We sell radio-control parts online under our own brand. We want a standard-size digital position servo, supplied with a disc horn, for model cars, boats and aircraft.

1. Volume is 60,000 a year, at a middle price. Our maker is a precision moulding and small-gear shop. Its gear hobs start at module 0.3, and it cannot grind the bores of very small gears.
2. It drops into the standard 41 × 21 mm cut-out, lead end first, and mounts by four 4.4 mm open holes on 49 × 10 mm. It reaches no more than 32 mm below the mounting face and is no more than 52 mm high overall, horn and screw included.
3. Complete mass is 55 g or less.
4. Stall torque is 0.64 N·m at 6 V (6.5 kg on a 10 mm arm) and 0.51 N·m at 4.8 V, for seconds at a time. The pushrod may be hooked in any hole of the horn.
5. Unloaded speed is 375°/s at 6 V.
6. It runs from a 4.8 to 6 V receiver supply and draws no more than 1.5 A stalled.
7. Pulses of 1 to 2 ms at 50 to 300 Hz, neutral at 1.52 ms, command 60° each way. A wrong signal must not turn it far enough to harm itself.
8. Free play at the horn is 1° or less when new. Loose servos come back to us.
9. Customers' existing arms must fit: 25-tooth spline, 5.9 mm over the tips, held by a centre screw. Link holes are 1.5 mm.
10. The lead is about 300 mm long, with the usual keyed three-way plug at 2.54 mm pitch. A tug while unpacking must not reach the joints inside.
11. Use is outdoors, with dust and vibration.
12. Our returns bench must be able to open it and change a stripped gear with hand tools.

The designer's answer:

**What the pushrod does to the shaft**

The cut-out and hole pattern fix the outside: I take a body of 40 × 20 mm, which leaves 0.5 mm a side. Everything else has to live in that.

The hard load case is stall with the pushrod in the innermost hole. I put the link holes in four straight rows of three, 7.5 mm from the axis, so the pull is 0.64 / 0.0075 = 85 N. It acts at the horn's face, well above any bearing I can fit. The last gear mesh adds 0.64 / 0.00825 = 78 N along the pitch circle, or 83 N in all.

**Folding the train**

Inside the walls I have about 37.9 × 17.9 mm. A 17 mm motor, 18 mm long, stands upright at one end with its pinion up. Lying down it would need a crown gear and would take the floor that the sensor and board need. The output stands at x = 10, measured from the middle of the body, with the potentiometer directly under it and the board below that.

The motor must give 0.64 / (ratio × efficiency). A brushed three-pole motor of this size gives 3.5 mN·m at stall and 15,500 rpm free. Four spur stages of 10:50, 12:48, 12:48 and 11:33 make 240:1. Their centre distances are 9, 9, 9 and 11 mm. In a row that is 38 mm between the outer axes alone, as long as the whole room. So I fold the train: the first and third gears share a pin at x = -1, and the second runs at x = -10, straight above the motor pinion. Motor to output then takes 20 mm.

The motor can hardly move outward, since its pocket already reaches the end wall. That leaves 9 mm for the first stage. At module 0.3, the finest the shop cuts, 9 mm holds 60 teeth, hence 10:50.

The second gear has to pass over the motor pinion. I put a small tower on the deck, roofed over the pinion, to carry the second pin, and shape the second wheel like a hat that drops over it with 0.3 mm of room all round.

**Teeth that hold at stall**

Moulded plastic gears would be cheaper and quieter. At the last mesh the root stress is about 78 / (3.7 × 0.5 × 0.35) = 120 MPa, about twice what acetal stands. So the train is metal, graded by load:

- The output wheel is sintered steel with induction-hardened teeth 3.7 mm wide. Teeth, stop lug, drive slot and spline come from one tool, so they stay in line with each other.
- The third wheel carries 31 N on 2.1 mm of face. Its flanks see about 1,070 MPa. In brass the figure falls to about 870 MPa, but brass starts to yield near 550, so this wheel is 42CrMo4, bought already tempered to 30 HRC.
- The second and first wheels carry about 8 N and 2 N, and are brass, as is the motor pinion.
- The three compound pinions are 16MnCr5, case hardened. Their 2.03 mm bores are reamed before hardening, because they cannot be ground afterwards. They run greased on hardened 2 mm pins.

Each of the three fine wheels is pressed on a spigot of its pinion, 0.01 to 0.03 mm tight. Pinions are shifted outward and wheels inward by the same amount. This thickens the small pinions' roots and brings the output wheel's tip radius to 8.55 mm, about 0.3 mm clear of the case wall.

Free play is a matter of tooth thinning. The moulded case holds the gear axes only within zones of 0.1 to 0.12 mm, so the three fine wheels are thinned by 0.045 mm and the other teeth by 0.015 mm. Added up at the horn, that is about 0.4°. Bore play and scatter of the centres come on top.

**The output and its two bearings**

A plain bush would be cheaper, but it would wear under this side load and the horn would go loose. I use two shielded 6 × 10 × 3 ball bearings, each with a static rating of 218 N. Their spacing decides whether they survive. With 5 mm between them, the pull alone would put 85 × (1 + 8.6 / 5) = 231 N on the upper one. So I sink the lower bearing into a skirt under the wheel, over a post on the deck, and the upper one into the boss of the top case. The spacing becomes 8.5 mm. The upper bearing then carries about 172 N from the pull and up to 20 N from the mesh, some 190 N. The lower carries just under 150 N. That is with the pushrod square to its arm. At 60° of travel the lever halves, the pull doubles, and they see up to about 360 and 235 N, past their rating.

Only the outer rings are pressed in. The inner rings slide on with 0.01 mm, so nothing is pressed through the balls and the top case lifts off by hand.

A lug on the output gear meets two posts in the top case at 95° each way. That is 190° in all, within the potentiometer's 220°. A small acetal coupler with crush ribs joins the potentiometer's blade to the gear. Reading the output directly keeps the gear play of the train out of the measurement.

**Case, board and lead**

At 60,000 a year three mouldings in PA6-GF30 pay for their tools: top case with tabs, middle case with deck, and bottom cover. Two halves would save a tool, but the deck needs access from both sides. Four 2 × 28 mm screws run from the base through cover and middle case and form about 4 mm of thread in the top case. The horn is acetal. At its spline the torque presses the flanks at about 10 MPa.

The board carries a controller, a regulator and a four-transistor bridge, and is held between ledges and posts. Neutral is measured at the final test and written through pads on its underside. The lead leaves through a rubber grommet trapped in the lower seam. The potentiometer's wires are folded over the board, so the board can be soldered outside the case.

**Order of assembly**

The potentiometer goes in from below, then the first gear and its pin, then the motor, because the first wheel slides in under the tower's pin boss. Board and grommet follow, then coupler, output gear, second gear, third gear, top case, cover and screws. Label and horn come last.

**Check against the brief**

- Cut-out and holes: met, 40 × 20 mm in 41 × 21, with four 4.4 mm open holes on 49 × 10. The grommet's boot stands about 3 mm out of the end wall, so the servo is tipped in lead end first.
- Height: met, 28.2 mm of 32 below the mounting face and 46.6 mm of 52 overall, over the horn screw.
- Mass: to be weighed. The pieces with the horn come to about 51 g, and the wires of the lead and the components on the board add about 3 g. That makes about 54 g, only 1 g under the limit.
- Torque: bridge and lead add 0.2 Ω to the motor's 5 Ω, so 3.5 mN·m × 5 / 5.2 × 240 × 0.81 = 0.65 N·m at 6 V, and 0.52 at 4.8 V. The margin is about 2% and rests on an assumed efficiency. It is also for a cold motor: 6 K of warming raises the copper's resistance enough to use it up, so the motor must be stronger. To be tested.
- Speed: 15,500 / 240 = 64.6 rpm, or 387°/s before gear drag, which may take only 3% of the motor's stall torque if 375 is to be kept. To be tested.
- Stall current: met, 6 / 5.2 = 1.15 A of 1.5. That is 7 W in a small can, so seconds only. A jammed linkage would hold it there until the can burns fingers or smokes, so the controller halves the bridge's drive once it has pushed fully for 5 s with no movement at the potentiometer. Half the current makes a quarter of the heat, about 1.7 W, and the horn then holds with only about 0.32 N·m. The 5 s and the half are starting values, which a heating test has to confirm or correct before release.
- Travel and signal: the stops lie outside the 60° command. Pulse response, and the blow when a moving train hits the plastic posts, are to be tested.
- Free play: estimated at 1.1°, just over the limit. Thinning and centres 0.06 mm too far apart make 0.9°, and 0.02 mm of bore play adds about 0.2°, so the zones must narrow before release. To be tested.
- Spline, link holes, lead and plug: met, with 25 teeth, 5.9 mm over the tips, an M2.5 centre screw, 1.5 mm holes, about 300 mm of lead and a keyed three-way plug at 2.54 mm pitch.
- Tug on the lead: to be tested.
- Dust and vibration: to be tested. The seams have no gasket and the shaft has no seal, so I claim no water resistance. Must it stand rain, or spray in a boat? Then it needs both.
- Gear change: met for the output, third and second gears. The first gear also needs the motor lowered. The motor pinion is pressed on, so if it strips, a new motor has to be soldered in. Does your returns bench count a soldering iron among its hand tools? If not, a servo with a stripped motor pinion has to be replaced whole.
- Price: not costed.

Two more weak spots stay open. The upper bearing has only about 15% in hand at stall with the pushrod square, so a crash through the linkage can dent it. Toward 60° both bearings are overloaded and need a higher static rating. The second wheel's brass flanks see about 590 MPa at stall, slightly past first yield, so the wheel needs a wider face or the third wheel's steel, and then an endurance run.

design.py (build123d, millimetres) builds the pieces and their assembly, and ends with product, the parts list, where each made piece names the folder of its shop programs. Its other words: bodies: what moves as one, the first standing still; joins: how the copies of a body hold; joints: a tree, each at 0 in the pose drawn; stops: copies that meet at the end of a range; couples: gears, screws, belts and cables; cables: drawn only; order: each copy with the way it comes from, and how far; show: about six seconds of the product at work; stands: false if it is held, hung or bolted down; mounted: what a wall, door or bench holds; yearly: how many are made in a year; spec: the ratings, loads, sizes and flows of such a product; drives: what moves each axis; tools: tool points with their payload; tolerances: datums, sizes and fits that matter, by piece. Part 1 of 2:

FILE: design.py
"""Standard-size digital servo with metal gears, two ball bearings and a disc horn.

The three case mouldings share one datum, the middle of the base; every other piece has its own.
"""
import math
from collections import namedtuple

from build123d import *


# Case
LENGTH, WIDTH, HEIGHT = 40, 20, 38.1
CORNER_R = 1.3
COVER_SEAM, GEAR_SEAM = 5, 25.5
SEAM_BREAK = 0.15
SLIT_X, SLIT_L, SLIT_H, SLIT_DEEP = -6.6, 7.6, 0.25, 0.4  # the lower seam is wider here, on both sides
DRAFT = 0.5
RIB = 0.85  # ribs, lips and the wall of the motor pocket
FIT, PILOT_FIT = 0.1, 0.05  # play a side in the mouldings, and in the bores that centre motor and potentiometer
ROOM_R = 0.35  # inside corners

# Axes, all upright on the long centre plane
OUTPUT_X = 10
TRAVEL = 95  # each way from neutral to the hard stops
POSE = -6

# Gear train: module, teeth, profile shift, pressure angle, face width, backlash
FIRST_SHIFT, SHIFT, PRESSURE_ANGLE, BACKLASH = 0.3, 0.4, 20, 0.015  # each tooth is thinned by its backlash
WHEEL_BACKLASH = 0.045  # the three fine wheels leave room for the scatter of the moulded centres
Teeth = namedtuple("Teeth", "module count shift angle width backlash", defaults=[BACKLASH])
MOTOR_PINION = Teeth(0.3, 10, FIRST_SHIFT, PRESSURE_ANGLE, 2)
FIRST_WHEEL = Teeth(0.3, 50, -FIRST_SHIFT, PRESSURE_ANGLE, 1, WHEEL_BACKLASH)
FIRST_PINION = Teeth(0.3, 12, SHIFT, PRESSURE_ANGLE, 2.1)
SECOND_WHEEL = Teeth(0.3, 48, -SHIFT, PRESSURE_ANGLE, 1.2, WHEEL_BACKLASH)
SECOND_PINION = Teeth(0.3, 12, SHIFT, PRESSURE_ANGLE, 3)
THIRD_WHEEL = Teeth(0.3, 48, -SHIFT, PRESSURE_ANGLE, 2.1, WHEEL_BACKLASH)
THIRD_PINION = Teeth(0.5, 11, SHIFT, PRESSURE_ANGLE, 4.1)
OUTPUT_WHEEL = Teeth(0.5, 33, -SHIFT, PRESSURE_ANGLE, 3.7)
CENTRE_X = OUTPUT_X - OUTPUT_WHEEL.module * (OUTPUT_WHEEL.count + THIRD_PINION.count) / 2
SECOND_X = CENTRE_X - THIRD_WHEEL.module * (THIRD_WHEEL.count + SECOND_PINION.count) / 2
MOTOR_X = CENTRE_X - FIRST_WHEEL.module * (FIRST_WHEEL.count + MOTOR_PINION.count) / 2
CENTRE_ZONE, AXIS_ZONE = 0.1, 0.12  # the case holds the centre pin, and the other axes, within zones this wide

# Compound gears: a wheel pressed on the spigot of a steel pinion
PIN_D, PINION_BORE = 2, 2.03  # the wheel's press closes the bore by up to 0.015, and the quench moves it by 0.002
SECOND_SOCKET = 1.98  # the second pin stays in the deck; the centre pin's socket is at size, so that it lifts out to free the first gear
SMALL_SEAT, LARGE_SEAT, PRESS = 3, 4.4, 0.03  # spigots h6, seats H7
THRUST = 0.1  # a spigot stands this proud of its wheel
EDGE_BREAK = 0.1
HAT_D, HAT_BORE, HAT_H, HAT_TOP = 9, 7.4, 5, 1.5
MOTOR_PINION_Z, FIRST_Z, SECOND_Z, THIRD_Z, OUTPUT_Z = 25.6, 25.8, 27.4, 29.05, 27.4
END_PLAY, OUTPUT_FLOAT = 0.2, 0.1
FIRST_SPIGOT = FIRST_WHEEL.width + THRUST
SECOND_SPIGOT = HAT_TOP + THRUST
THIRD_SPIGOT = THIRD_WHEEL.width + THRUST
SECOND_PINION_Z = SECOND_Z + HAT_H - SECOND_SPIGOT
CENTRE_PIN_L, CENTRE_PIN_Z = 14, 23.2
SECOND_PIN_L, SECOND_PIN_Z = 8, 28.7

# Output gear and its two bearings
# At stall the pushrod and the last mesh put up to 147 N on the lower bearing and 190 N on the upper; each has a static rating of 218 N
BEARING_BORE, BEARING_D, BEARING_W = 6, 10, 3  # MR106ZZ
RING_WALL, RING_RELIEF, RELIEF_D = 0.45, 0.2, 8.8
STEEL_GRIP, PLASTIC_GRIP = 0.005, 0.03  # the outer rings are this tight in the gear and in the top case
SLIP = 0.01  # the inner rings slide on the shaft and on the post, so nothing is pressed through the balls
SKIRT_D, SKIRT_H, SKIRT_DRAFT = 13, 1.7, 10  # carries the lower bearing below the teeth, for a wider span
HUB_D, HUB_TOP, SHAFT_TOP = 6.7, 8.4, 16.1
SPLINE_TEETH, SPLINE_D, SPLINE_ROOT, SPLINE_L, SPLINE_GRIP = 25, 5.9, 5.3, 3.4, 0.01
NECK_D = 5.94
RUN_OUT_W, RUN_OUT_DEEP = 0.5, 0.15  # grooves at the shoulders of the two ground seats
KEY_L, KEY_W, KEY_DEEP = 5, 3, 2.2
KEY_PLAY, COUPLER_H = 0.1, 1.8  # the coupler leaves room above it for its gate's stub
CRUSH_R, CRUSH, CRUSH_PITCH, CRUSH_LEAD = 0.25, 0.04, 1.7, 0.5  # ribs that take up the coupler's play
LUG_R, LUG_W, LUG_H, LUG_BLEND = 6.7, 2, 2.5, 0.5  # the hard stop
THREAD_D, THREAD_PITCH, THREAD_DEEP, TAP_DRILL, TAP_DRILL_DEEP = 2.5, 0.45, 6, 2.05, 7.2
WHEEL_TOP = SKIRT_H + OUTPUT_WHEEL.width
UPPER_BEARING_Z = OUTPUT_Z + HUB_TOP + OUTPUT_FLOAT
COUPLER_Z = OUTPUT_Z + BEARING_W

# Top case
TOP_DRAFT, TOP_WALL, INNER_DRAFT = 2, 1, 1
SHOULDER_Z, SHOULDER_R = 37.3, 0.7
SLOPE, BEVEL, BEVEL_X = 12, 36, 16.2  # the shoulders fall from the centre pin, and are bevelled at the output end
PAD_W, PAD_DRAFT, PAD_R, PAD_EDGE_R = 17.1, 2.5, 0.6, 0.25
HUMP_X, HUMP_LEAN, HUMP_FOOT = -13.5, 29, 33
PAD_X0, PAD_X1, PAD_FOOT = 0.2, 17.4, 35.5
BULGE_R, NOTCH_R = 2, 3.3
BOSS_FOOT_D, BOSS_TOP_D, BOSS_Z = 14.2, 11.8, 39.9
COLLAR_D, COLLAR_Z, SHAFT_HOLE = 10.4, 40.2, 6.5
BOSS_EDGE_R = 0.5
LABEL_L, LABEL_W, LABEL_T, LABEL_R, LABEL_X = 10.6, 16, 0.2, 0.5, -7.6
ROOF = 0.9
PAD_CEILING = 37
SEAT_SKIRT = 0.2
PIN_BOSS_D = 4.2
STOP_POST_L, STOP_POST_W, STOP_GAP = 2.3, 3, 0.6
TOP_PILLAR_R = 1.7

# Mounting tabs: the standard servo pattern, 49 x 10
TAB_SPAN, TAB_W, TAB_T, TAB_Z, TAB_R = 54, 17.4, 2.6, 28.2, 0.5
MOUNT_X, MOUNT_Y, MOUNT_D, MOUNT_SLOT = 49, 10, 4.4, 2.8
TAB_RIB_SPAN, TAB_RIB_W, TAB_RIB_H = 50.4, 1.5, 1.1
TAB_BLEND = 0.4

# Case screws, from below at the corners
SCREW_X, SCREW_Y = 17.6, 7.6
CASE_SCREW = (2, 28, 3.5, 1.3)  # thread, length, head, head height
SCREW_HOLE, PILOT_D = 2.2, 1.6
PILOT_DEEP = {-SCREW_X: 7, SCREW_X: 9.5}  # the pilot holes core out the pillars, up to the roof

# Middle case, inside
MIDDLE_WALL, DECK, PILLAR_R = 0.85, 1.3, 2.05
LIP_H = 0.8
TOWER_D, TOWER_FACE, TOWER_CEILING, TOWER_ROOF = 6.8, 1.1, 27.9, 0.9
POST_D, POST_FLAT, POST_BORE, POST_DECK = 6.8, 3.05, 3.3, 2
PARTITION_Z, PARTITION_X = 7, -5
LEDGE_XS, LEDGE_Y = (2, 14.6), 7.7
POT_SEAT_H, POT_BOSS_W = 2.7, 3.6

# Bottom cover
BASE_BEVEL, BASE_BEVEL_H, RECESS_H, RECESS_R = 1, 1.5, 1.6, 2.3
FLOOR, COVER_LIP_H = 1.2, 1
MOTOR_RELIEF_Z = 3.9

# Motor
MOTOR_D, MOTOR_L, MOTOR_CAP, MOTOR_Z = 17, 18, 1.5, 22.4
MOTOR_BOSS_D, MOTOR_BOSS_H, MOTOR_SHAFT_D = 5, 1.2, 1.5
MOTOR_PILOT_BAND = 0.04  # each way, on the bore that centres the boss
MOTOR_SCREW, MOTOR_SCREW_Y, MOTOR_SCREW_HOLE = (1.6, 5, 3.2, 1.3), 5.5, 1.8
MOTOR_TAB_Y, MOTOR_TAB_L = 5.5, 2
MOTOR_PINION_BORE, KNURL_TEETH, KNURL_DEEP = 1.45, 12, 0.08

# Potentiometer
POT_D, POT_H, POT_BASE, POT_Z = 11, 4.4, 1, 18.9
POT_SHAFT_D, BLADE_W, BLADE_T, BLADE_H = 3, 2.6, 1, 2
POT_SCREW, POT_SCREW_Y, POT_PILOT_D, POT_PILOT_DEEP = (1.7, 5, 3, 1), 7.1, 1.35, 4.8
POT_LUG_X, POT_LUG_PITCH, POT_LUG_L = 4, 2.5, 1.8

# Board, with its wire holes measured from its middle
BOARD_L, BOARD_W, BOARD_T, BOARD_X, BOARD_Z = 19, 17.4, 1, 9.3, 9.5
BOARD_NOTCH_X, BOARD_NOTCH_Y, BOARD_R = 5.9, 5.3, 0.6
HOLE_PITCH, WIRE_HOLE = 2, 0.8
LEAD_HOLES = [(4, k * HOLE_PITCH) for k in (-1, 0, 1)]  # ground, supply, signal
MOTOR_HOLES = [(-8.1, -1.2), (-8.1, 1.2)]
POT_HOLES = [(7.7, k * POT_LUG_PITCH) for k in (-1, 0, 1)]  # ground, wiper, reference

# Lead, grommet and plug
LEAD_D, MOTOR_WIRE_D, POT_WIRE_D = 1.2, 1, 0.7
FOLD_X, FOLD_R = 3, 2.25  # the potentiometer's wires are 33 long and lie folded over the board
GROMMET_W, GROMMET_H, GROMMET_R = 5.6, 3, 0.8
GROMMET_FLANGE, GROMMET_BOOT, GROMMET_TAPER = 0.8, 3, 10
SQUEEZE = 0.2  # the neck is this much larger than its notch, and the bore this much smaller than the lead
GROMMET_BORE = (3 * LEAD_D - SQUEEZE, LEAD_D - SQUEEZE)
COIL_X, COIL_Y, COIL_R, COIL_TURN, LEAD_BEND = 17, 24, 11.5, 1215, 5
PLUG_L, PLUG_W, PLUG_T, PLUG_PITCH = 14, 7.8, 2.6, 2.54
PLUG_ENTRY, PLUG_AWAY = 2, 11.5

# Disc horn
HORN_D, HORN_T, HORN_TOP = 21, 2.1, 46
HORN_HUB_D, HORN_ENGAGED, HORN_WEB = 9.2, 3, 1
LINK_D, LINK_R, LINK_PITCH = 1.5, 7.5, 3.5
WELL_D, RIM_D, RIM_H = 5.6, 7.2, 0.35
POCKET_D, POCKET_DEEP, POCKETS, SPOKE = 9.5, 1, 8, 0.45
HORN_SCREW, HORN_HOLE = (THREAD_D, 6, 5, 2.1), 2.7
HORN_Z = OUTPUT_Z + SHAFT_TOP - HORN_ENGAGED


def lean(height, angle=DRAFT):
    return height * math.tan(math.radians(angle))


def tip_d(teeth):
    return teeth.module * (teeth.count + 2 + 2 * teeth.shift)


def level(z):
    return Plane.XY.offset(z)


WAIST = lean(GEAR_SEAM - COVER_SEAM)  # the middle case narrows by this, a side, toward the cover
ROOM_X, ROOM_Y = LENGTH / 2 - WAIST - MIDDLE_WALL, WIDTH / 2 - WAIST - MIDDLE_WALL
DECK_Z = GEAR_SEAM - DECK
CORNERS = [(sx * SCREW_X, sy * SCREW_Y) for sx in (-1, 1) for sy in (-1, 1)]
UP = (Align.CENTER, Align.CENTER, Align.MIN)
DOWN = (Align.CENTER, Align.CENTER, Align.MAX)


def extrude_drafted(amount, angle=DRAFT, mode=Mode.ADD):
    """Extrudes the pending level sketch up or down, with its sides leaning in by angle."""
    prisms = []
    for prism in extrude(amount=amount, mode=Mode.PRIVATE).solids():
        foot = prism.faces().sort_by(Axis.Z)[0 if amount > 0 else -1]
        sides = prism.faces().filter_by(lambda face: abs(face.normal_at().Z) < 0.5)
        prisms.append(prism.draft(sides, Plane(foot.center(), z_dir=(0, 0, amount)), angle))
    add(prisms, mode=mode)


def corner_blocks(radius):
    """Four blocks, each rounded about its case screw and running out past the corner."""
    side = 2 * radius + 4
    with BuildSketch() as blocks:
        with Locations([(x + math.copysign(2, x), y + math.copysign(2, y)) for x, y in CORNERS]):
            RectangleRounded(side, side, radius)
    return blocks.sketch


def room_plan(half_x, half_y, pillar_r):
    """The room between four walls and four screw pillars."""
    with BuildSketch() as plan:
        Rectangle(2 * half_x, 2 * half_y)
        add(corner_blocks(pillar_r), mode=Mode.SUBTRACT)
        fillet([v for v in plan.vertices() if abs(v.X) > half_x - 0.01 or abs(v.Y) > half_y - 0.01], ROOM_R)
    return plan.sketch


def roof_line(inset):
    """The case's side view under its shoulders, or under a ceiling that lies inset below them."""
    z, end = SHOULDER_Z - inset, LENGTH / 2 + 1
    kink, bevel = CENTRE_X + lean(inset, SLOPE / 2), BEVEL_X - lean(inset, BEVEL / 2)
    with BuildSketch(Plane.XZ) as side:
        Polygon((-end, 0), (end, 0), (end, z - lean(end - bevel, BEVEL)), (bevel, z), (kink, z), (-end, z - lean(end + kink, SLOPE)), align=None)
    return side.sketch


def label_hump(inset=0):
    """The raised pad under the label with its leaning end, or the room that lies inset within it."""
    top = PAD_CEILING if inset else HEIGHT
    foot = HUMP_FOOT - inset
    front = HUMP_X - lean(HEIGHT - top, HUMP_LEAN) + inset / math.cos(math.radians(HUMP_LEAN))
    back, half = CENTRE_X - inset, PAD_W / 2 - inset
    with BuildPart() as hump:
        with BuildSketch(Plane.XZ):
            Polygon((front - lean(top - foot, HUMP_LEAN), foot), (back + lean(top - foot, PAD_DRAFT), foot), (back, top), (front, top), align=None)
        extrude(amount=WIDTH, both=True)
        with BuildSketch(Plane.YZ):
            flare = half + lean(top - foot, PAD_DRAFT)
            Polygon((-flare, foot), (flare, foot), (half, top), (-half, top), align=None)
        extrude(amount=LENGTH, both=True, mode=Mode.INTERSECT)
        fillet(hump.edges().group_by(Axis.Z)[1], PAD_R)
    return hump.part


def top_room():
    """The gear room of the top case: all that the core forms."""
    stop_z = OUTPUT_Z + WHEEL_TOP + STOP_GAP
    with BuildPart() as room:
        with BuildSketch(level(GEAR_SEAM)):
            add(room_plan(LENGTH / 2 - TOP_WALL, WIDTH / 2 - TOP_WALL, TOP_PILLAR_R))
        extrude_drafted(PAD_CEILING - GEAR_SEAM, INNER_DRAFT)
        extrude(roof_line(ROOF), amount=WIDTH, both=True, mode=Mode.INTERSECT)
        add(label_hump(TOP_WALL))
        with BuildSketch(level(PAD_FOOT)):  # cores out the output pad
            with Locations((CENTRE_X + NOTCH_R + ROOF, 0)):
                RectangleRounded(SCREW_X - TOP_PILLAR_R - TOP_WALL - CENTRE_X - NOTCH_R, PAD_W - 2 * TOP_WALL, PAD_R, align=(Align.MIN, Align.CENTER))
        extrude_drafted(PAD_CEILING - PAD_FOOT, INNER_DRAFT)
        # Bosses for the two gear pins, and the skirt of the bearing seat
        for x, z, d in ((CENTRE_X, THIRD_Z + THIRD_PINION.width + THIRD_SPIGOT + END_PLAY, PIN_BOSS_D),
                        (SECOND_X, SECOND_Z + HAT_H + SECOND_PINION.width + END_PLAY, PIN_BOSS_D),
                        (OUTPUT_X, UPPER_BEARING_Z - SEAT_SKIRT, BEARING_D + 2 * TOP_WALL)):
            with Locations((x, 0, z)):
                Cone(d / 2, d / 2 + lean(HEIGHT - z, INNER_DRAFT), HEIGHT - z, align=UP, mode=Mode.SUBTRACT)
        # Two posts that the stop lug meets, each tied to the wall by a rib
        reach, grow = WIDTH / 2 - BEARING_D / 2, lean(HEIGHT - stop_z)
        with BuildSketch(level(HEIGHT)):
            for side in (-1, 1):
                with Locations(Location((OUTPUT_X, 0), side * TRAVEL)):
                    for length, thick in ((STOP_POST_L, STOP_POST_W), (reach, TOP_WALL)):
                        with Locations((BEARING_D / 2 + length / 2, side * (LUG_W + thick + grow) / 2)):
                            Rectangle(length, thick + 2 * grow)
        extrude_drafted(stop_z - HEIGHT, mode=Mode.SUBTRACT)
        # Seat for the upper bearing, relieved over its inner ring
        with Locations((OUTPUT_X, 0, UPPER_BEARING_Z - SEAT_SKIRT)):
            Cone(BEARING_D / 2 + SEAT_SKIRT, (BEARING_D - PLASTIC_GRIP) / 2, SEAT_SKIRT, align=UP)
            Cylinder((BEARING_D - PLASTIC_GRIP) / 2, SEAT_SKIRT + BEARING_W, align=UP)
            Cylinder(RELIEF_D / 2, SEAT_SKIRT + BEARING_W + RING_RELIEF, align=UP)
        # Pin sockets, each with a lead-in
        for x, mouth, floor in ((CENTRE_X, THIRD_Z + THIRD_PINION.width + THIRD_SPIGOT, CENTRE_PIN_Z + CENTRE_PIN_L),
                                (SECOND_X, SECOND_Z + HAT_H + SECOND_PINION.width, SECOND_PIN_Z + SECOND_PIN_L)):
            with Locations((x, 0, mouth + END_PLAY)):
                Cylinder(PIN_D / 2, floor + FIT - mouth - END_PLAY, align=UP)
                Cone(PIN_D / 2 + 0.2, PIN_D / 2, 0.2, align=UP)
    return room.part


def tab_blends():
    """The side view of the two blends between the tabs and the end walls."""
    z = TAB_Z + TAB_T
    wall, top = LENGTH / 2 - lean(z - GEAR_SEAM, TOP_DRAFT), z + 2 * TAB_BLEND
    with BuildSketch(Plane.XZ) as blends:
        foot = wall + 2 * TAB_BLEND
        Polygon((wall - TAB_BLEND, z - TAB_BLEND), (foot, z - TAB_BLEND), (foot, z), (wall, z), (wall - lean(top - z, TOP_DRAFT), top), (wall - TAB_BLEND, top), align=None)
        fillet(blends.vertices().sort_by_distance((wall, z, 0))[0], TAB_BLEND)
        mirror(about=Plane.YZ)
    return blends.sketch


def make_top_case():
    """Roof of the gear room, with the mounting tabs, the label pad and the output boss."""
    with BuildPart() as case:
        with BuildSketch(level(GEAR_SEAM)):
            RectangleRounded(LENGTH, WIDTH, CORNER_R)
        extrude_drafted(HEIGHT - GEAR_SEAM, TOP_DRAFT)
        extrude(roof_line(0), amount=WIDTH, both=True, mode=Mode.INTERSECT)
        roof = [f for f in case.faces() if f.normal_at().Z > 0.5]
        fillet([e for f in roof for e in f.edges() if abs(e.center().Y) > 1 or abs(e.center().X) > BEVEL_X + 1], SHOULDER_R)
        # Label pad, with the bulge over the centre pin
        add(label_hump())
        with Locations((CENTRE_X, 0, HUMP_FOOT)):
            Cone(BULGE_R + lean(HEIGHT - HUMP_FOOT, PAD_DRAFT), BULGE_R, HEIGHT - HUMP_FOOT, align=UP)
        # Output pad, notched round the bulge
        flare = lean(HEIGHT - PAD_FOOT, PAD_DRAFT)
        with BuildSketch(level(PAD_FOOT)):
            with Locations(((PAD_X0 + PAD_X1) / 2, 0)):
                RectangleRounded(PAD_X1 - PAD_X0 + 2 * flare, PAD_W + 2 * flare, PAD_R + flare)
            with Locations((CENTRE_X, 0)):
                Circle(NOTCH_R - flare, mode=Mode.SUBTRACT)
        extrude_drafted(HEIGHT - PAD_FOOT, PAD_DRAFT)
        fillet(case.edges().group_by(Axis.Z)[-1], PAD_EDGE_R)
        with BuildSketch(level(HEIGHT)):
            with Locations((LABEL_X, 0)):
                RectangleRounded(LABEL_L + 0.2, LABEL_W + 0.2, LABEL_R + 0.1)
        extrude(amount=-LABEL_T, mode=Mode.SUBTRACT)
        # Output boss
        with Locations((OUTPUT_X, 0, HEIGHT)):
            Cone(BOSS_FOOT_D / 2, BOSS_TOP_D / 2, BOSS_Z - HEIGHT, align=UP)
        fillet(case.edges().group_by(Axis.Z)[-1], BOSS_EDGE_R)
        with Locations((OUTPUT_X, 0, BOSS_Z)):
            Cylinder(COLLAR_D / 2, COLLAR_Z - BOSS_Z, align=UP)
        fillet(case.edges().group_by(Axis.Z)[-1], PAD_EDGE_R)
        # Mounting tabs with their open holes and ribs; the wall under them stands upright, to leave the core
        with BuildSketch(level(TAB_Z)):
            RectangleRounded(TAB_SPAN, TAB_W, TAB_R)
            with GridLocations(MOUNT_X, MOUNT_Y, 2, 2):
                Circle(MOUNT_D / 2, mode=Mode.SUBTRACT)
            with GridLocations(TAB_SPAN, MOUNT_Y, 2, 2):
                Rectangle(TAB_SPAN - MOUNT_X, MOUNT_SLOT, mode=Mode.SUBTRACT)
        extrude_drafted(TAB_T)
        extrude(tab_blends(), amount=TAB_W / 2 - lean(TAB_T) - EDGE_BREAK, both=True)
        with BuildSketch(level(TAB_Z + TAB_T)):
            SlotOverall(TAB_RIB_SPAN, TAB_RIB_W)
        extrude_drafted(TAB_RIB_H, PAD_DRAFT)
        fillet(case.edges().filter_by_position(Axis.Z, TAB_Z + TAB_T + TAB_RIB_H - 0.01, TAB_Z + TAB_T + TAB_RIB_H + 0.01).filter_by(lambda e: abs(e.center().X) > LENGTH / 2), PAD_EDGE_R)
        with Locations((0, 0, GEAR_SEAM)):
            Box(LENGTH, WIDTH - 2 * CORNER_R, TAB_Z - GEAR_SEAM, align=UP)
        # Inside
        add(top_room(), mode=Mode.SUBTRACT)
        with Locations((OUTPUT_X, 0, COLLAR_Z)):
            Hole(SHAFT_HOLE / 2, COLLAR_Z - UPPER_BEARING_Z)
        for x, y in CORNERS:
            with Locations((x, y, GEAR_SEAM)):
                Cone(PILOT_D / 2, PILOT_D / 2 - lean(PILOT_DEEP[x]), PILOT_DEEP[x], align=UP, mode=Mode.SUBTRACT)
    return case.part


def grommet_notch():
    """The window that the middle case and the cover leave between them in the output end wall."""
    with BuildSketch(Plane.YZ.offset(LENGTH / 2)) as window:
        with Locations((0, COVER_SEAM)):
            RectangleRounded(GROMMET_W, GROMMET_H, GROMMET_R)
    return window.sketch


def pinion_well():
    """The bore that centres the motor's boss and runs on up into the tower, round the pinion."""
    radius, height = MOTOR_BOSS_D / 2 + PILOT_FIT, TOWER_CEILING - MOTOR_Z
    with BuildPart() as well:
        with Locations((MOTOR_X, 0, MOTOR_Z)):
            Cone(radius, radius - lean(height), height, align=UP)
    return well.part


def make_middle_case():
    """Walls and gear deck in one, open below."""
    seam_z = (GEAR_SEAM + COVER_SEAM) / 2
    with BuildPart() as case:
        with BuildSketch(level(GEAR_SEAM)):
            RectangleRounded(LENGTH, WIDTH, CORNER_R)
        extrude_drafted(COVER_SEAM - GEAR_SEAM)
        chamfer(case.edges().group_by(Axis.Z)[0] + case.edges().group_by(Axis.Z)[-1], SEAM_BREAK)
        # Room for motor, potentiometer and board
        with BuildSketch(level(COVER_SEAM)):
            add(room_plan(ROOM_X, ROOM_Y, PILLAR_R))
        extrude_drafted(DECK_Z - COVER_SEAM, mode=Mode.SUBTRACT)
        # Curved wall of the motor pocket
        grow = 2 * lean(DECK_Z - PARTITION_Z)
        with BuildSketch(level(DECK_Z)):
            with Locations((MOTOR_X, 0)):
                Circle(MOTOR_D / 2 + FIT + RIB + grow)
            split(bisect_by=Plane.YZ.offset(PARTITION_X))
            with Locations((PARTITION_X, 0)):
                Rectangle(RIB + grow, WIDTH - MIDDLE_WALL, align=(Align.MIN, Align.CENTER))
            with Locations((MOTOR_X, 0)):
                Circle(MOTOR_D / 2 + FIT, mode=Mode.SUBTRACT)
        extrude_drafted(PARTITION_Z - DECK_Z)
        # Seat for the motor's face, and the boss under the centre pin
        with BuildSketch(level(DECK_Z)):
            with Locations((MOTOR_X, 0)):
                Circle(MOTOR_BOSS_D / 2 + DECK)
                SlotCenterToCenter(2 * MOTOR_SCREW_Y, MOTOR_SCREW_HOLE + 2 * MIDDLE_WALL, rotation=90)
            with Locations((CENTRE_X, 0)):
                Circle(PIN_BOSS_D / 2)
        extrude_drafted(MOTOR_Z - DECK_Z)
        # Seat and screw bosses for the potentiometer; the deck is thicker here, under the bearing's post
        ceiling = GEAR_SEAM - POST_DECK
        with Locations((OUTPUT_X, 0, DECK_Z)):
            Cylinder(POT_D / 2 + PILOT_FIT + MIDDLE_WALL, POT_SEAT_H, align=DOWN)
        with BuildSketch(level(DECK_Z)):
            with Locations((OUTPUT_X, 0)):
                Rectangle(POT_BOSS_W, WIDTH - MIDDLE_WALL)
        extrude_drafted(POT_Z - DECK_Z)
        with Locations((OUTPUT_X, 0, POT_Z)):
            Cone(POT_D / 2 + PILOT_FIT + lean(ceiling - POT_Z), POT_D / 2 + PILOT_FIT, ceiling - POT_Z, align=UP, mode=Mode.SUBTRACT)
            with GridLocations(0, 2 * POT_SCREW_Y, 1, 2):
                Cylinder(POT_PILOT_D / 2, POT_PILOT_DEEP, align=UP, mode=Mode.SUBTRACT)
        # Ledges that the board bears on
        grow = lean(DECK_Z - BOARD_Z - BOARD_T)
        middle, reach = (LEDGE_Y + ROOM_Y + ROOM_R - grow) / 2, ROOM_Y + ROOM_R + grow - LEDGE_Y
        with BuildSketch(level(DECK_Z)):
            with Locations([(x, side * middle) for x in LEDGE_XS for side in (-1, 1)]):
                Rectangle(RIB + 2 * grow, reach)
            with Locations([(LEDGE_XS[1], side * middle) for side in (-1, 1)]):  # these run on into the pillars
                Rectangle(PILLAR_R - ROOM_R, reach, align=(Align.MIN, Align.CENTER))
        extrude_drafted(BOARD_Z + BOARD_T - DECK_Z)
        # Lips that locate the top case
        with BuildSketch(level(GEAR_SEAM)):
            with GridLocations(0, WIDTH - 2 * (TOP_WALL + FIT) - RIB, 1, 2):
                SlotOverall(2 * (SCREW_X - TOP_PILLAR_R - FIT), RIB)
            with GridLocations(LENGTH - 2 * (TOP_WALL + FIT) - RIB, 0, 2, 1):
                SlotOverall(2 * (SCREW_Y - TOP_PILLAR_R - FIT), RIB, rotation=90)
        extrude_drafted(LIP_H, PAD_DRAFT)
        # Tower over the motor pinion, open toward the first wheel; it carries the second pin
        with BuildSketch(level(GEAR_SEAM)):
            with Locations((MOTOR_X, 0)):
                Circle(TOWER_D / 2)
            split(bisect_by=Plane.YZ.offset(MOTOR_X + TOWER_FACE), keep=Keep.BOTTOM)
        extrude_drafted(TOWER_CEILING + TOWER_ROOF - GEAR_SEAM)
        add(pinion_well(), mode=Mode.SUBTRACT)
        height = SECOND_PINION_Z - TOWER_CEILING
        with Locations((SECOND_X, 0, TOWER_CEILING)):
            Cone(PIN_BOSS_D / 2, PIN_BOSS_D / 2 - lean(height), height, align=UP)
        # Thrust face for the first gear, and the two pin sockets
        with Locations((CENTRE_X, 0, GEAR_SEAM)):
            Cylinder(PIN_BOSS_D / 2, FIRST_Z - GEAR_SEAM, align=UP)
        for x, d, floor, mouth in ((CENTRE_X, PIN_D, CENTRE_PIN_Z, FIRST_Z), (SECOND_X, SECOND_SOCKET, SECOND_PIN_Z, SECOND_PINION_Z)):
            with Locations((x, 0, mouth)):
                CounterSinkHole(d / 2, PIN_D / 2 + EDGE_BREAK, mouth - floor, 90)
        # Post for the lower bearing, bored for the potentiometer's shaft; its shoulder has a flat to clear the first wheel
        with BuildSketch(level(GEAR_SEAM)):
            with Locations((OUTPUT_X, 0)):
                Circle(POST_D / 2)
            split(bisect_by=Plane.YZ.offset(OUTPUT_X - POST_FLAT))
        extrude_drafted(OUTPUT_Z - GEAR_SEAM)
        with Locations((OUTPUT_X, 0, OUTPUT_Z)):
            Cylinder((BEARING_BORE - SLIP) / 2, BEARING_W - RING_RELIEF, align=UP)
        chamfer(case.edges(Select.LAST).group_by(Axis.Z)[-1], 3 * EDGE_BREAK)
        height = COUPLER_Z - ceiling
        with Locations((OUTPUT_X, 0, ceiling)):
            Cone(POST_BORE / 2 + lean(height), POST_BORE / 2, height, align=UP, mode=Mode.SUBTRACT)
        # Screw holes; the long ones are cored from both ends
        with Locations([(MOTOR_X, side * MOTOR_SCREW_Y, GEAR_SEAM) for side in (-1, 1)]):
            Hole(MOTOR_SCREW_HOLE / 2, GEAR_SEAM - MOTOR_Z)
        height = GEAR_SEAM - seam_z
        with Locations([(x, y, seam_z) for x, y in CORNERS]):
            Cone(SCREW_HOLE / 2, SCREW_HOLE / 2 + lean(height), height, align=UP, mode=Mode.SUBTRACT)
            Cone(SCREW_HOLE / 2 + lean(height), SCREW_HOLE / 2, height, align=DOWN, mode=Mode.SUBTRACT)
        extrude(grommet_notch(), amount=-2, mode=Mode.SUBTRACT)
    return case.part


def seam_slits():
    """The plan of the two shallow notches in the cover's rim."""
    with BuildSketch(level(COVER_SEAM)) as slits:
        with Locations([(SLIT_X, side * (WIDTH / 2 - WAIST)) for side in (-1, 1)]):
            Rectangle(SLIT_L, 2 * SLIT_DEEP)
    return slits.sketch


def make_bottom_cover():
    """A shallow tray with bevelled edges and four sunk corners."""
    inner_x, inner_y = ROOM_X - FIT - RIB, ROOM_Y - FIT - RIB
    with BuildPart() as cover:
        with BuildSketch(level(COVER_SEAM)):
            RectangleRounded(LENGTH - 2 * WAIST, WIDTH - 2 * WAIST, CORNER_R - WAIST)
        extrude_drafted(-COVER_SEAM)
        chamfer(cover.edges().group_by(Axis.Z)[0], BASE_BEVEL, BASE_BEVEL_H, reference=cover.faces().sort_by(Axis.Z)[0])
        with BuildSketch():
            add(corner_blocks(RECESS_R))
        extrude_drafted(RECESS_H, INNER_DRAFT, mode=Mode.SUBTRACT)
        extrude(seam_slits(), amount=-SLIT_H, mode=Mode.SUBTRACT)
        # Inside: the room steps over the sunk corners
        with BuildSketch(level(COVER_SEAM)):
            add(room_plan(inner_x, inner_y, PILLAR_R))
        extrude_drafted(RECESS_H + FLOOR - COVER_SEAM, INNER_DRAFT, mode=Mode.SUBTRACT)
        step = lean(COVER_SEAM - RECESS_H - FLOOR, INNER_DRAFT)
        with BuildSketch(level(RECESS_H + FLOOR)):
            add(room_plan(inner_x - step, inner_y - step, RECESS_R + TOP_WALL))
        extrude_drafted(-RECESS_H, INNER_DRAFT, mode=Mode.SUBTRACT)
        # Lips that enter the middle case, left off beside the motor
        with BuildSketch(level(COVER_SEAM)):
            with GridLocations(0, 2 * inner_y + RIB, 1, 2):
                SlotOverall(2 * (SCREW_X - PILLAR_R - FIT), RIB)
            with Locations((MOTOR_X, 0)):
                Rectangle(MOTOR_D / 2 - 1, WIDTH, mode=Mode.SUBTRACT)
        extrude_drafted(COVER_LIP_H, INNER_DRAFT)
        with Locations((MOTOR_X, 0, MOTOR_RELIEF_Z)):
            Cylinder(MOTOR_D / 2 + 0.2, COVER_SEAM - MOTOR_RELIEF_Z, align=UP, mode=Mode.SUBTRACT)
        # Posts that hold the board against its ledges
        grow = lean(BOARD_Z - FLOOR)
        with BuildSketch(level(FLOOR)):
            with Locations([(x, side * (LEDGE_Y + ROOM_Y - 2 * FIT) / 2) for x in LEDGE_XS for side in (-1, 1)]):
                Rectangle(RIB + 2 * grow, ROOM_Y - 2 * FIT - LEDGE_Y)
        extrude_drafted(BOARD_Z - FLOOR)
        # Notch for the grommet with room for its flange, and the screw holes
        extrude(grommet_notch(), amount=-2, mode=Mode.SUBTRACT)
        with Locations((ROOM_X, 0, COVER_SEAM)):
            Box(2 * MIDDLE_WALL, GROMMET_W + 2 * GROMMET_FLANGE + 0.2, GROMMET_H / 2 + GROMMET_FLANGE + 0.1, align=(Align.MAX, Align.CENTER, Align.MAX), mode=Mode.SUBTRACT)
        with Locations([(x, y, COVER_SEAM) for x, y in CORNERS]):
            Hole(SCREW_HOLE / 2)
    return cover.part


def make_label():
    with BuildPart() as label:
        with BuildSketch():
            RectangleRounded(LABEL_L, LABEL_W, LABEL_R)
        extrude(amount=LABEL_T)
    return label.part


def tooth_gaps(teeth):
    """The gaps between involute teeth, 2.25 modules deep, with a tooth on +x."""
    angle = math.radians(teeth.angle)
    pitch_r = teeth.module * teeth.count / 2
    base_r = pitch_r * math.cos(angle)
    root_r = tip_d(teeth) / 2 - 2.25 * teeth.module
    outer_r = tip_d(teeth) / 2 + 0.15 * teeth.module
    thick = teeth.module * (math.pi / 2 + 2 * teeth.shift * math.tan(angle)) - teeth.backlash
    middle = math.pi / teeth.count

    def flank(r, side):
        roll = math.acos(min(base_r / r, 1))
        half = middle - thick / (2 * pitch_r) - (math.tan(angle) - angle) + (math.tan(roll) - roll)
        return r * math.cos(middle + side * half), r * math.sin(middle + side * half)

    foot_r = root_r + 0.22 * teeth.module  # below this the root is rounded
    start = max(base_r, foot_r)
    radii = [start + (outer_r - start) * (k / 4) ** 1.5 for k in range(5)]
    with BuildSketch() as gap:
        with BuildLine():
            for side in (-1, 1):
                Spline([flank(r, side) for r in radii])
                if start > foot_r:
                    Line(flank(foot_r, side), flank(start, side))
            ThreePointArc(flank(foot_r, -1), flank(root_r, 0), flank(foot_r, 1))
            ThreePointArc(flank(outer_r, -1), flank(outer_r, 0), flank(outer_r, 1))
        make_face()
    with BuildSketch() as gaps:
        with PolarLocations(0, teeth.count):
            add(gap.sketch)
    return gaps.sketch


def spline_corners(grip=0):
    """The serration of the output spline, with a land at each tip and root."""
    pitch = 2 * math.pi / SPLINE_TEETH
    tooth = ((SPLINE_D, -0.09), (SPLINE_D, 0.09), (SPLINE_ROOT, 0.42), (SPLINE_ROOT, 0.58))
    return [((d / 2 - grip) * math.cos((k + part) * pitch), (d / 2 - grip) * math.sin((k + part) * pitch)) for k in range(SPLINE_TEETH) for d, part in tooth]


def gear_blank(outline):
    """A turned blank: outline is its half section as (radius, z) corners."""
    with BuildPart() as blank:
        with BuildSketch(Plane.XZ):
            Polygon(*outline, align=None)
        revolve(axis=Axis.Z)
    return blank.part


def rim(teeth, z=0):
    """The corners of a blank's toothed rim from z upward, with both edges broken."""
    r, top = tip_d(teeth) / 2, z + teeth.width
    return [(r - EDGE_BREAK, z), (r, z + EDGE_BREAK), (r, top - EDGE_BREAK), (r - EDGE_BREAK, top)]


def plain_gear(teeth, bore):
    """A flat wheel or pinion whose bore has a lead-in at its lower end."""
    with BuildPart() as gear:
        add(gear_blank([(bore / 2, EDGE_BREAK), (bore / 2 + EDGE_BREAK, 0), *rim(teeth), (bore / 2, teeth.width)]))
        extrude(tooth_gaps(teeth), amount=teeth.width, mode=Mode.SUBTRACT)
    return gear.part


def spigot_pinion(teeth, seat, length):
    """A pinion with a spigot below it, on which its wheel is pressed up against the teeth."""
    r, bore = (seat + PRESS) / 2, PINION_BORE / 2
    with BuildPart() as pinion:
        add(gear_blank([(bore, 0), (r - EDGE_BREAK, 0), (r, EDGE_BREAK), (r, length), *rim(teeth, length), (bore, length + teeth.width)]))
        with BuildSketch(level(length)):
            add(tooth_gaps(teeth))
        extrude(amount=teeth.width, mode=Mode.SUBTRACT)
    return pinion.part


def make_motor_pinion():
    return plain_gear(MOTOR_PINION, MOTOR_PINION_BORE)


def make_first_wheel():
    return plain_gear(FIRST_WHEEL, SMALL_SEAT)


def make_first_pinion():
    return spigot_pinion(FIRST_PINION, SMALL_SEAT, FIRST_SPIGOT)


def make_second_wheel():
    """Shaped like a hat, to pass over the tower."""
    r, ceiling = SMALL_SEAT / 2, HAT_H - HAT_TOP
    with BuildPart() as wheel:
        add(gear_blank([(HAT_BORE / 2, 0), *rim(SECOND_WHEEL), (HAT_D / 2, SECOND_WHEEL.width), (HAT_D / 2, HAT_H - 2 * EDGE_BREAK), (HAT_D / 2 - 2 * EDGE_BREAK, HAT_H),
                        (r + EDGE_BREAK, HAT_H), (r, HAT_H - EDGE_BREAK), (r, ceiling), (HAT_BORE / 2, ceiling)]))
        extrude(tooth_gaps(SECOND_WHEEL), amount=SECOND_WHEEL.width, mode=Mode.SUBTRACT)
    return wheel.part


def make_second_pinion():
    return spigot_pinion(SECOND_PINION, SMALL_SEAT, SECOND_SPIGOT)


def make_third_wheel():
    return plain_gear(THIRD_WHEEL, LARGE_SEAT)


def make_third_pinion():
    return spigot_pinion(THIRD_PINION, LARGE_SEAT, THIRD_SPIGOT)


def lug_plan():
    """The hub with the stop lug, a rib that runs out from it."""
    with BuildSketch() as plan:
        Circle(HUB_D / 2)
        Rectangle(LUG_R, LUG_W, align=(Align.MIN, Align.CENTER))
        fillet(plan.vertices().group_by(Axis.X)[-1], LUG_BLEND)
    return plan.sketch


def make_output_gear():
    """Wheel, stop lug, bearing seats and splined shaft in one. Teeth, lug, drive slot and spline come from one tool, in line on +x."""
    seat_r, seat_top = (BEARING_BORE - SLIP) / 2, HUB_TOP + OUTPUT_FLOAT + BEARING_W
    pocket_r, relief_top, spline_z = (BEARING_D - STEEL_GRIP) / 2, BEARING_W + RING_RELIEF, SHAFT_TOP - SPLINE_L
    tip_r = tip_d(OUTPUT_WHEEL) / 2
    with BuildPart() as gear:
        add(gear_blank([(0, relief_top), (RELIEF_D / 2, relief_top), (RELIEF_D / 2, BEARING_W), (pocket_r, BEARING_W), (pocket_r, 2 * EDGE_BREAK), (pocket_r + 2 * EDGE_BREAK, 0),
                        (SKIRT_D / 2, 0), (SKIRT_D / 2 + lean(SKIRT_H, SKIRT_DRAFT), SKIRT_H), (tip_r, SKIRT_H), (tip_r, WHEEL_TOP), (HUB_D / 2, WHEEL_TOP), (HUB_D / 2, HUB_TOP),
                        (seat_r, HUB_TOP), (seat_r, seat_top), (NECK_D / 2, seat_top + 2 * EDGE_BREAK), (NECK_D / 2, spline_z), (0, spline_z)]))
        with BuildSketch(Plane.XZ):  # run-outs for the grinding wheel
            with Locations((pocket_r, BEARING_W - RUN_OUT_W / 2), (seat_r, HUB_TOP + RUN_OUT_W / 2)):
                Rectangle(2 * RUN_OUT_DEEP, RUN_OUT_W)
        revolve(axis=Axis.Z, mode=Mode.SUBTRACT)
        with BuildSketch(level(SKIRT_H)):
            add(tooth_gaps(OUTPUT_WHEEL))
        extrude(amount=OUTPUT_WHEEL.width, mode=Mode.SUBTRACT)
        with BuildSketch(level(WHEEL_TOP)):
            add(lug_plan())
        extrude(amount=LUG_H)
        wheel_face = gear.faces().filter_by(Plane.XY).filter_by_position(Axis.Z, WHEEL_TOP - 0.01, WHEEL_TOP + 0.01)[0]
        fillet(wheel_face.inner_wires()[0].edges(), LUG_BLEND)
        with BuildSketch(level(spline_z)):
            Polygon(*spline_corners(), align=None)
        extrude(amount=SPLINE_L)
        with BuildSketch(Plane.XZ):  # lead-in for the horn
            Polygon((SPLINE_D / 2 - 0.2, SHAFT_TOP), (SPLINE_D / 2 + 0.2, SHAFT_TOP - 0.4), (SPLINE_D / 2 + 0.2, SHAFT_TOP), align=None)
        revolve(axis=Axis.Z, mode=Mode.SUBTRACT)
        # Drive slot for the coupler
        with BuildSketch(level(relief_top)):
            SlotOverall(KEY_L, KEY_W)
        extrude(amount=KEY_DEEP, mode=Mode.SUBTRACT)
        # M2.5 for the horn screw
        with Locations((0, 0, SHAFT_TOP)):
            CounterSinkHole(THREAD_D / 2, THREAD_D / 2 + EDGE_BREAK, THREAD_DEEP, 90)
            Hole(TAP_DRILL / 2, TAP_DRILL_DEEP)
        with Locations((0, 0, SHAFT_TOP - TAP_DRILL_DEEP)):
            Cone(0, TAP_DRILL / 2, lean(TAP_DRILL / 2, 31), align=DOWN, mode=Mode.SUBTRACT)
    return gear.part


def make_coupler():
    """Keys the potentiometer's blade to the output gear; crush ribs on both leave no lost motion."""
    with BuildPart() as coupler:
        with BuildSketch():
            SlotOverall(KEY_L - KEY_PLAY, KEY_W - KEY_PLAY)
            Rectangle(BLADE_W + KEY_PLAY, BLADE_T + KEY_PLAY, mode=Mode.SUBTRACT)
        extrude(amount=COUPLER_H)
        chamfer(coupler.faces().sort_by(Axis.Z)[-1].outer_wire().edges(), 2 * EDGE_BREAK)
        chamfer(coupler.faces().sort_by(Axis.Z)[0].inner_wires()[0].edges(), 2 * EDGE_BREAK)
        # Each rib tapers toward the end that its mate enters by
        for across, z, align in ((KEY_W + 2 * CRUSH - 2 * CRUSH_R, COUPLER_H - CRUSH_LEAD, DOWN), (BLADE_T - 2 * CRUSH + 2 * CRUSH_R, CRUSH_LEAD, UP)):
            with Locations((0, 0, z)):
                with GridLocations(CRUSH_PITCH, across, 2, 2):
                    Cylinder(CRUSH_R, COUPLER_H - CRUSH_LEAD, align=align)
                    Cone(CRUSH_R, CRUSH_R / 2, CRUSH_LEAD / 2, rotation=(180 if align == UP else 0, 0, 0), align=UP)
    return coupler.part


def make_disc_horn():
    """A disc with four rows of three link holes, on a splined hub."""
    top = HORN_TOP - HORN_Z
    with BuildPart() as horn:
        with Locations((0, 0, top - HORN_T)):
            Cone(HORN_D / 2, HORN_D / 2 - lean(HORN_T, INNER_DRAFT), HORN_T, align=UP)
        fillet(horn.edges().group_by(Axis.Z)[-1], 2 * EDGE_BREAK)
        Cone(HORN_HUB_D / 2 - lean(top - HORN_T, INNER_DRAFT), HORN_HUB_D / 2, top - HORN_T, align=UP)
        # Rim round the screw's well, and the ribbed pockets that core out the hub
        with Locations((0, 0, top)):
            Cylinder(RIM_D / 2, RIM_H, align=UP)
        with BuildSketch(level(top)):
            Circle(POCKET_D / 2)
            Circle(RIM_D / 2, mode=Mode.SUBTRACT)
            with PolarLocations(POCKET_D / 2, POCKETS):
                Rectangle(POCKET_D / 2, SPOKE, mode=Mode.SUBTRACT)
        extrude(amount=-POCKET_DEEP, mode=Mode.SUBTRACT)
        # The ribs between the pockets rise from the face to the top of the rim
        with BuildSketch(Plane.XZ):
            Polygon((WELL_D / 2, top), (POCKET_D / 2, top), (RIM_D / 2 - EDGE_BREAK, top + RIM_H), (WELL_D / 2, top + RIM_H), align=None)
        rib = extrude(amount=SPOKE / 2, both=True, mode=Mode.PRIVATE)
        with PolarLocations(0, POCKETS):
            add(rib)
        with Locations((0, 0, top + RIM_H)):
            CounterBoreHole(HORN_HOLE / 2, WELL_D / 2, top + RIM_H - HORN_ENGAGED - HORN_WEB)
        # Link holes
        with Locations((0, 0, top)):
            with PolarLocations(LINK_R, 4):
                with GridLocations(0, LINK_PITCH, 1, 3):
                    Hole(LINK_D / 2)
        with BuildSketch():
            Polygon(*spline_corners(SPLINE_GRIP), align=None)
        extrude(amount=HORN_ENGAGED, mode=Mode.SUBTRACT)
        Cone(SPLINE_D / 2 + EDGE_BREAK, SPLINE_D / 2 - 0.4, 0.5, align=UP, mode=Mode.SUBTRACT)
    return horn.part


def make_grommet():
    """Grips the lead and is trapped in the lower seam; x runs outward from the wall's inner face."""
    flange_w, flange_h = GROMMET_W + 2 * GROMMET_FLANGE, GROMMET_H + 2 * GROMMET_FLANGE
    with BuildPart() as grommet:
        with BuildSketch(Plane.YZ):
            RectangleRounded(flange_w, flange_h, GROMMET_R)
        extrude(amount=-GROMMET_FLANGE)
        with BuildSketch(Plane.YZ):
            RectangleRounded(GROMMET_W + SQUEEZE, GROMMET_H + SQUEEZE, GROMMET_R)
        extrude(amount=MIDDLE_WALL + FIT)
        with BuildSketch(Plane.YZ.offset(MIDDLE_WALL + FIT)):
            RectangleRounded(flange_w, flange_h, GROMMET_R + GROMMET_FLANGE)
        extrude(amount=GROMMET_BOOT, taper=GROMMET_TAPER)
        with BuildSketch(Plane.YZ):
            SlotOverall(*GROMMET_BORE)
        extrude(amount=2 * GROMMET_BOOT, both=True, mode=Mode.SUBTRACT)
    return grommet.part


def board_outline():
    """Notched at the output end, round the screw pillars."""
    with BuildSketch() as outline:
        Rectangle(BOARD_L, BOARD_W)
        with GridLocations(0, BOARD_W + 2 * BOARD_NOTCH_Y, 1, 2):
            with Locations((BOARD_NOTCH_X, 0)):
                Rectangle(BOARD_L, BOARD_W, align=(Align.MIN, Align.CENTER), mode=Mode.SUBTRACT)
        fillet(outline.vertices(), BOARD_R)
    return outline.sketch


def make_board():
    with BuildPart() as board:
        extrude(board_outline(), amount=BOARD_T)
        with Locations([(x, y, BOARD_T) for x, y in LEAD_HOLES + MOTOR_HOLES + POT_HOLES]):
            Hole(WIRE_HOLE / 2)
    return board.part

# Bought parts

def make_pan_screw(d, length, head_d, head_h):
    """Pan head with a cross recess; the head bears on z = 0."""
    with BuildPart() as screw:
        with BuildSketch(Plane.XZ):
            with BuildLine():
                Polyline((0, head_h), (0, -length), (0.38 * d, -length), (d / 2, 0.12 * d - length), (d / 2, 0), (head_d / 2, 0), (head_d / 2, 0.5 * head_h))
                TangentArc((0, head_h), (head_d / 2, 0.5 * head_h), tangent=(1, 0))
            make_face()
        revolve(axis=Axis.Z)
        for plane in (Plane.XZ, Plane.YZ):
            with BuildSketch(plane):
                Polygon((-0.3 * head_d, head_h), (-0.1 * head_d, 0.3 * head_h), (0.1 * head_d, 0.3 * head_h), (0.3 * head_d, head_h), align=None)
            extrude(amount=0.07 * head_d, both=True, mode=Mode.SUBTRACT)
    return screw.part


def make_dowel(length):
    """Hardened dowel pin, ISO 8734."""
    with BuildPart() as pin:
        Cylinder(PIN_D / 2, length, align=UP)
        chamfer(pin.edges().filter_by(GeomType.CIRCLE), 0.15)
    return pin.part


def make_inner_ring():
    with BuildPart() as ring:
        Cylinder(BEARING_BORE / 2 + RING_WALL, BEARING_W, align=UP)
        Hole(BEARING_BORE / 2)
        chamfer(ring.edges().filter_by(GeomType.CIRCLE).group_by(SortBy.RADIUS)[0], EDGE_BREAK)
    return ring.part


def make_outer_ring():
    """With its two shields, which lie below the ring's faces."""
    with BuildPart() as ring:
        Cylinder(BEARING_D / 2, BEARING_W, align=UP)
        chamfer(ring.edges().filter_by(GeomType.CIRCLE), EDGE_BREAK)
        with Locations((0, 0, 0), (0, 0, BEARING_W)):
            Cylinder(BEARING_D / 2 - RING_WALL, 2 * EDGE_BREAK, mode=Mode.SUBTRACT)
        Hole(BEARING_BORE / 2 + RING_WALL + 0.03)
    return ring.part


def make_motor():
    """Drawn can with a brush cap; its face seats on z = 0."""
    with BuildPart() as motor:
        Cylinder(MOTOR_D / 2, MOTOR_L - MOTOR_CAP, align=DOWN)
        fillet(motor.edges().group_by(Axis.Z)[-1], 0.7)
        Cylinder(MOTOR_D / 2 - 0.3, MOTOR_L, align=DOWN)
        fillet(motor.edges().group_by(Axis.Z)[0], 0.2)
        Cylinder(MOTOR_BOSS_D / 2, MOTOR_BOSS_H, align=UP)
        chamfer(motor.edges().group_by(Axis.Z)[-1], 0.2)
        with Locations((0, 0, -MOTOR_L)):
            Cylinder(MOTOR_BOSS_D / 2, MOTOR_BOSS_H, align=DOWN)  # rear bearing
            with GridLocations(0, 2 * MOTOR_TAB_Y, 1, 2):
                Box(0.3, 1.6, MOTOR_TAB_L, align=DOWN)  # terminals
        with Locations((0, 0, MOTOR_BOSS_H)):
            Hole(MOTOR_SHAFT_D / 2 + 0.02, MOTOR_L)
        with GridLocations(0, 2 * MOTOR_SCREW_Y, 1, 2):
            Hole(MOTOR_SCREW[0] / 2, 3)
    return motor.part


def make_motor_shaft():
    """Its end has a straight knurl, which bites into the pinion."""
    top = MOTOR_PINION_Z + MOTOR_PINION.width - MOTOR_Z
    with BuildPart() as shaft:
        with Locations((0, 0, top)):
            Cylinder(MOTOR_SHAFT_D / 2, top + MOTOR_L - MOTOR_BOSS_H - FIT, align=DOWN)
        chamfer(shaft.edges().filter_by(GeomType.CIRCLE), 0.15)
        with BuildSketch(level(top)):
            with PolarLocations(MOTOR_SHAFT_D / 2 + KNURL_DEEP, KNURL_TEETH):
                RegularPolygon(2 * KNURL_DEEP, 4)
        extrude(amount=-MOTOR_PINION.width, mode=Mode.SUBTRACT)
    return shaft.part


def make_potentiometer():
    """A cup on a base plate, whose two ears seat on z = 0."""
    with BuildPart() as body:
        Cylinder(POT_D / 2, POT_H, align=UP)
        chamfer(body.edges().group_by(Axis.Z)[-1], 0.3)
        with BuildSketch():
            Circle(POT_D / 2)
            SlotCenterToCenter(2 * POT_SCREW_Y, POT_SCREW[2], rotation=90)
            with GridLocations(0, 2 * POT_SCREW_Y, 1, 2):
                Circle(POT_SCREW[0] / 2 + 0.1, mode=Mode.SUBTRACT)
        extrude(amount=-POT_BASE)
        with Locations((POT_LUG_X, 0, -POT_BASE)):
            with GridLocations(0, POT_LUG_PITCH, 1, 3):
                Box(0.3, 1.2, POT_LUG_L, align=DOWN)  # solder lugs
        with Locations((0, 0, POT_H)):
            Hole(POT_SHAFT_D / 2 + 0.02, POT_H)
    return body.part


def make_potentiometer_shaft():
    with BuildPart() as shaft:
        with Locations((0, 0, FIT)):
            Cylinder(POT_SHAFT_D / 2, COUPLER_Z - POT_Z - FIT, align=UP)
        with Locations((0, 0, COUPLER_Z - POT_Z)):
            Box(BLADE_W, BLADE_T, BLADE_H, align=UP)
        chamfer(shaft.edges().group_by(Axis.Z)[-1], 0.15)
    return shaft.part


def make_plug():
    """Three-way plug with a key rib on the signal side; the wires enter at x = 0."""
    with BuildPart() as plug:
        Box(PLUG_L, PLUG_W, PLUG_T, align=(Align.MIN, Align.CENTER, Align.MIN))
        chamfer(plug.edges().filter_by(Axis.X), 0.2)
        with Locations((PLUG_L, PLUG_W / 2, PLUG_T / 2)):
            Box(PLUG_L / 2, 1.6, 0.8, align=(Align.MAX, Align.CENTER, Align.CENTER))
        for x, size, deep in ((0, 1.8, PLUG_ENTRY), (PLUG_L, 1, -6)):  # wire entries, sockets
            with BuildSketch(Plane.YZ.offset(x)):
                with Locations((0, PLUG_T / 2)):
                    with GridLocations(PLUG_PITCH, 0, 3, 1):
                        Rectangle(size, size)
            extrude(amount=deep, mode=Mode.SUBTRACT)
        with Locations((PLUG_L / 2, 0, PLUG_T)):  # windows of the contacts' catches
            with GridLocations(0, PLUG_PITCH, 1, 3):
                Box(3, 1.4, 0.4, align=DOWN, mode=Mode.SUBTRACT)
    return plug.part


def meshed(wheel, wheel_turn, toward, pinion):
    """The turn of a pinion that lies in the direction toward from a wheel, so that their teeth mesh."""
    return (toward + 180 + (180 - (wheel_turn - toward) * wheel.count) / pinion.count) % (360 / pinion.count)


THIRD_TURN = meshed(OUTPUT_WHEEL, POSE, 180, THIRD_PINION)
SECOND_TURN = meshed(THIRD_WHEEL, THIRD_TURN, 180, SECOND_PINION)
FIRST_TURN = meshed(SECOND_WHEEL, SECOND_TURN, 0, FIRST_PINION)
MOTOR_TURN = meshed(FIRST_WHEEL, FIRST_TURN, 180, MOTOR_PINION)


def on_axis(x, z, turn=0):
    return Location((x, 0, z), turn)


def on_coil(turn, radius, onward=0):
    """A point of the coiled lead, or onward along its tangent, and its heading there."""
    c, s = math.cos(math.radians(turn)), math.sin(math.radians(turn))
    z = COVER_SEAM + (LEAD_D / 2 - COVER_SEAM) * turn / COIL_TURN
    return [COIL_X + radius * c - onward * s, COIL_Y + radius * s + onward * c, z], [-s, c, 0]


def lead_wire(k):
    """From its hole in the board through the grommet and round the coil to the plug; k is -1, 0 or 1 across the lead."""
    x, y = LEAD_HOLES[k + 1]
    side, bend_x = k * LEAD_D, COIL_X + COIL_R - LEAD_BEND
    (plug_x, plug_y, _), heading = on_coil(COIL_TURN, COIL_R - k * PLUG_PITCH, PLUG_AWAY + PLUG_ENTRY)
    way = [([BOARD_X + x, y, BOARD_Z], [0, 0, -1]), ([ROOM_X - GROMMET_FLANGE, side, COVER_SEAM], [1, 0, 0]), ([bend_x, side, COVER_SEAM], [1, 0, 0]),
           ([bend_x + LEAD_BEND - side, LEAD_BEND, COVER_SEAM], [0, 1, 0]),
           *(on_coil(turn, COIL_R - side) for turn in range(0, COIL_TURN + 1, 45)), ([plug_x, plug_y, PLUG_T / 2], heading)]
    return [["case", *point] for point in way]


def motor_wire(k):
    """From a motor terminal, under the pocket's wall, up to the board."""
    x, y = MOTOR_HOLES[k]
    z, tab_y = MOTOR_Z - MOTOR_L - 0.75 * MOTOR_TAB_L, math.copysign(MOTOR_TAB_Y, y)
    return [["case", [MOTOR_X + 0.15, tab_y, z], [1, 0, 0]], ["case", [PARTITION_X, (3 * tab_y + y) / 4, z], [0.9, -0.1 * (tab_y - y), 0]], ["case", [BOARD_X + x, y, BOARD_Z], [0, 0, 1]]]


def sensor_wire(k):
    """From a lug of the potentiometer, out and back in a fold that lets the board come 20 out of the case."""
    x, y = POT_HOLES[k + 1]
    face = BOARD_Z + BOARD_T
    lower, upper = face + FOLD_R, face + 3 * FOLD_R
    way = [([OUTPUT_X + POT_LUG_X - 0.15, y, upper], [-1, 0, 0]), ([FOLD_X, y, upper], [-1, 0, 0]), ([FOLD_X - FOLD_R, y, lower + FOLD_R], [0, 0, -1]),
           ([FOLD_X, y, lower], [1, 0, 0]), ([BOARD_X + x - FOLD_R, y, lower], [1, 0, 0]), ([BOARD_X + x, y, face], [0, 0, -1])]
    return [["case", *point] for point in way]
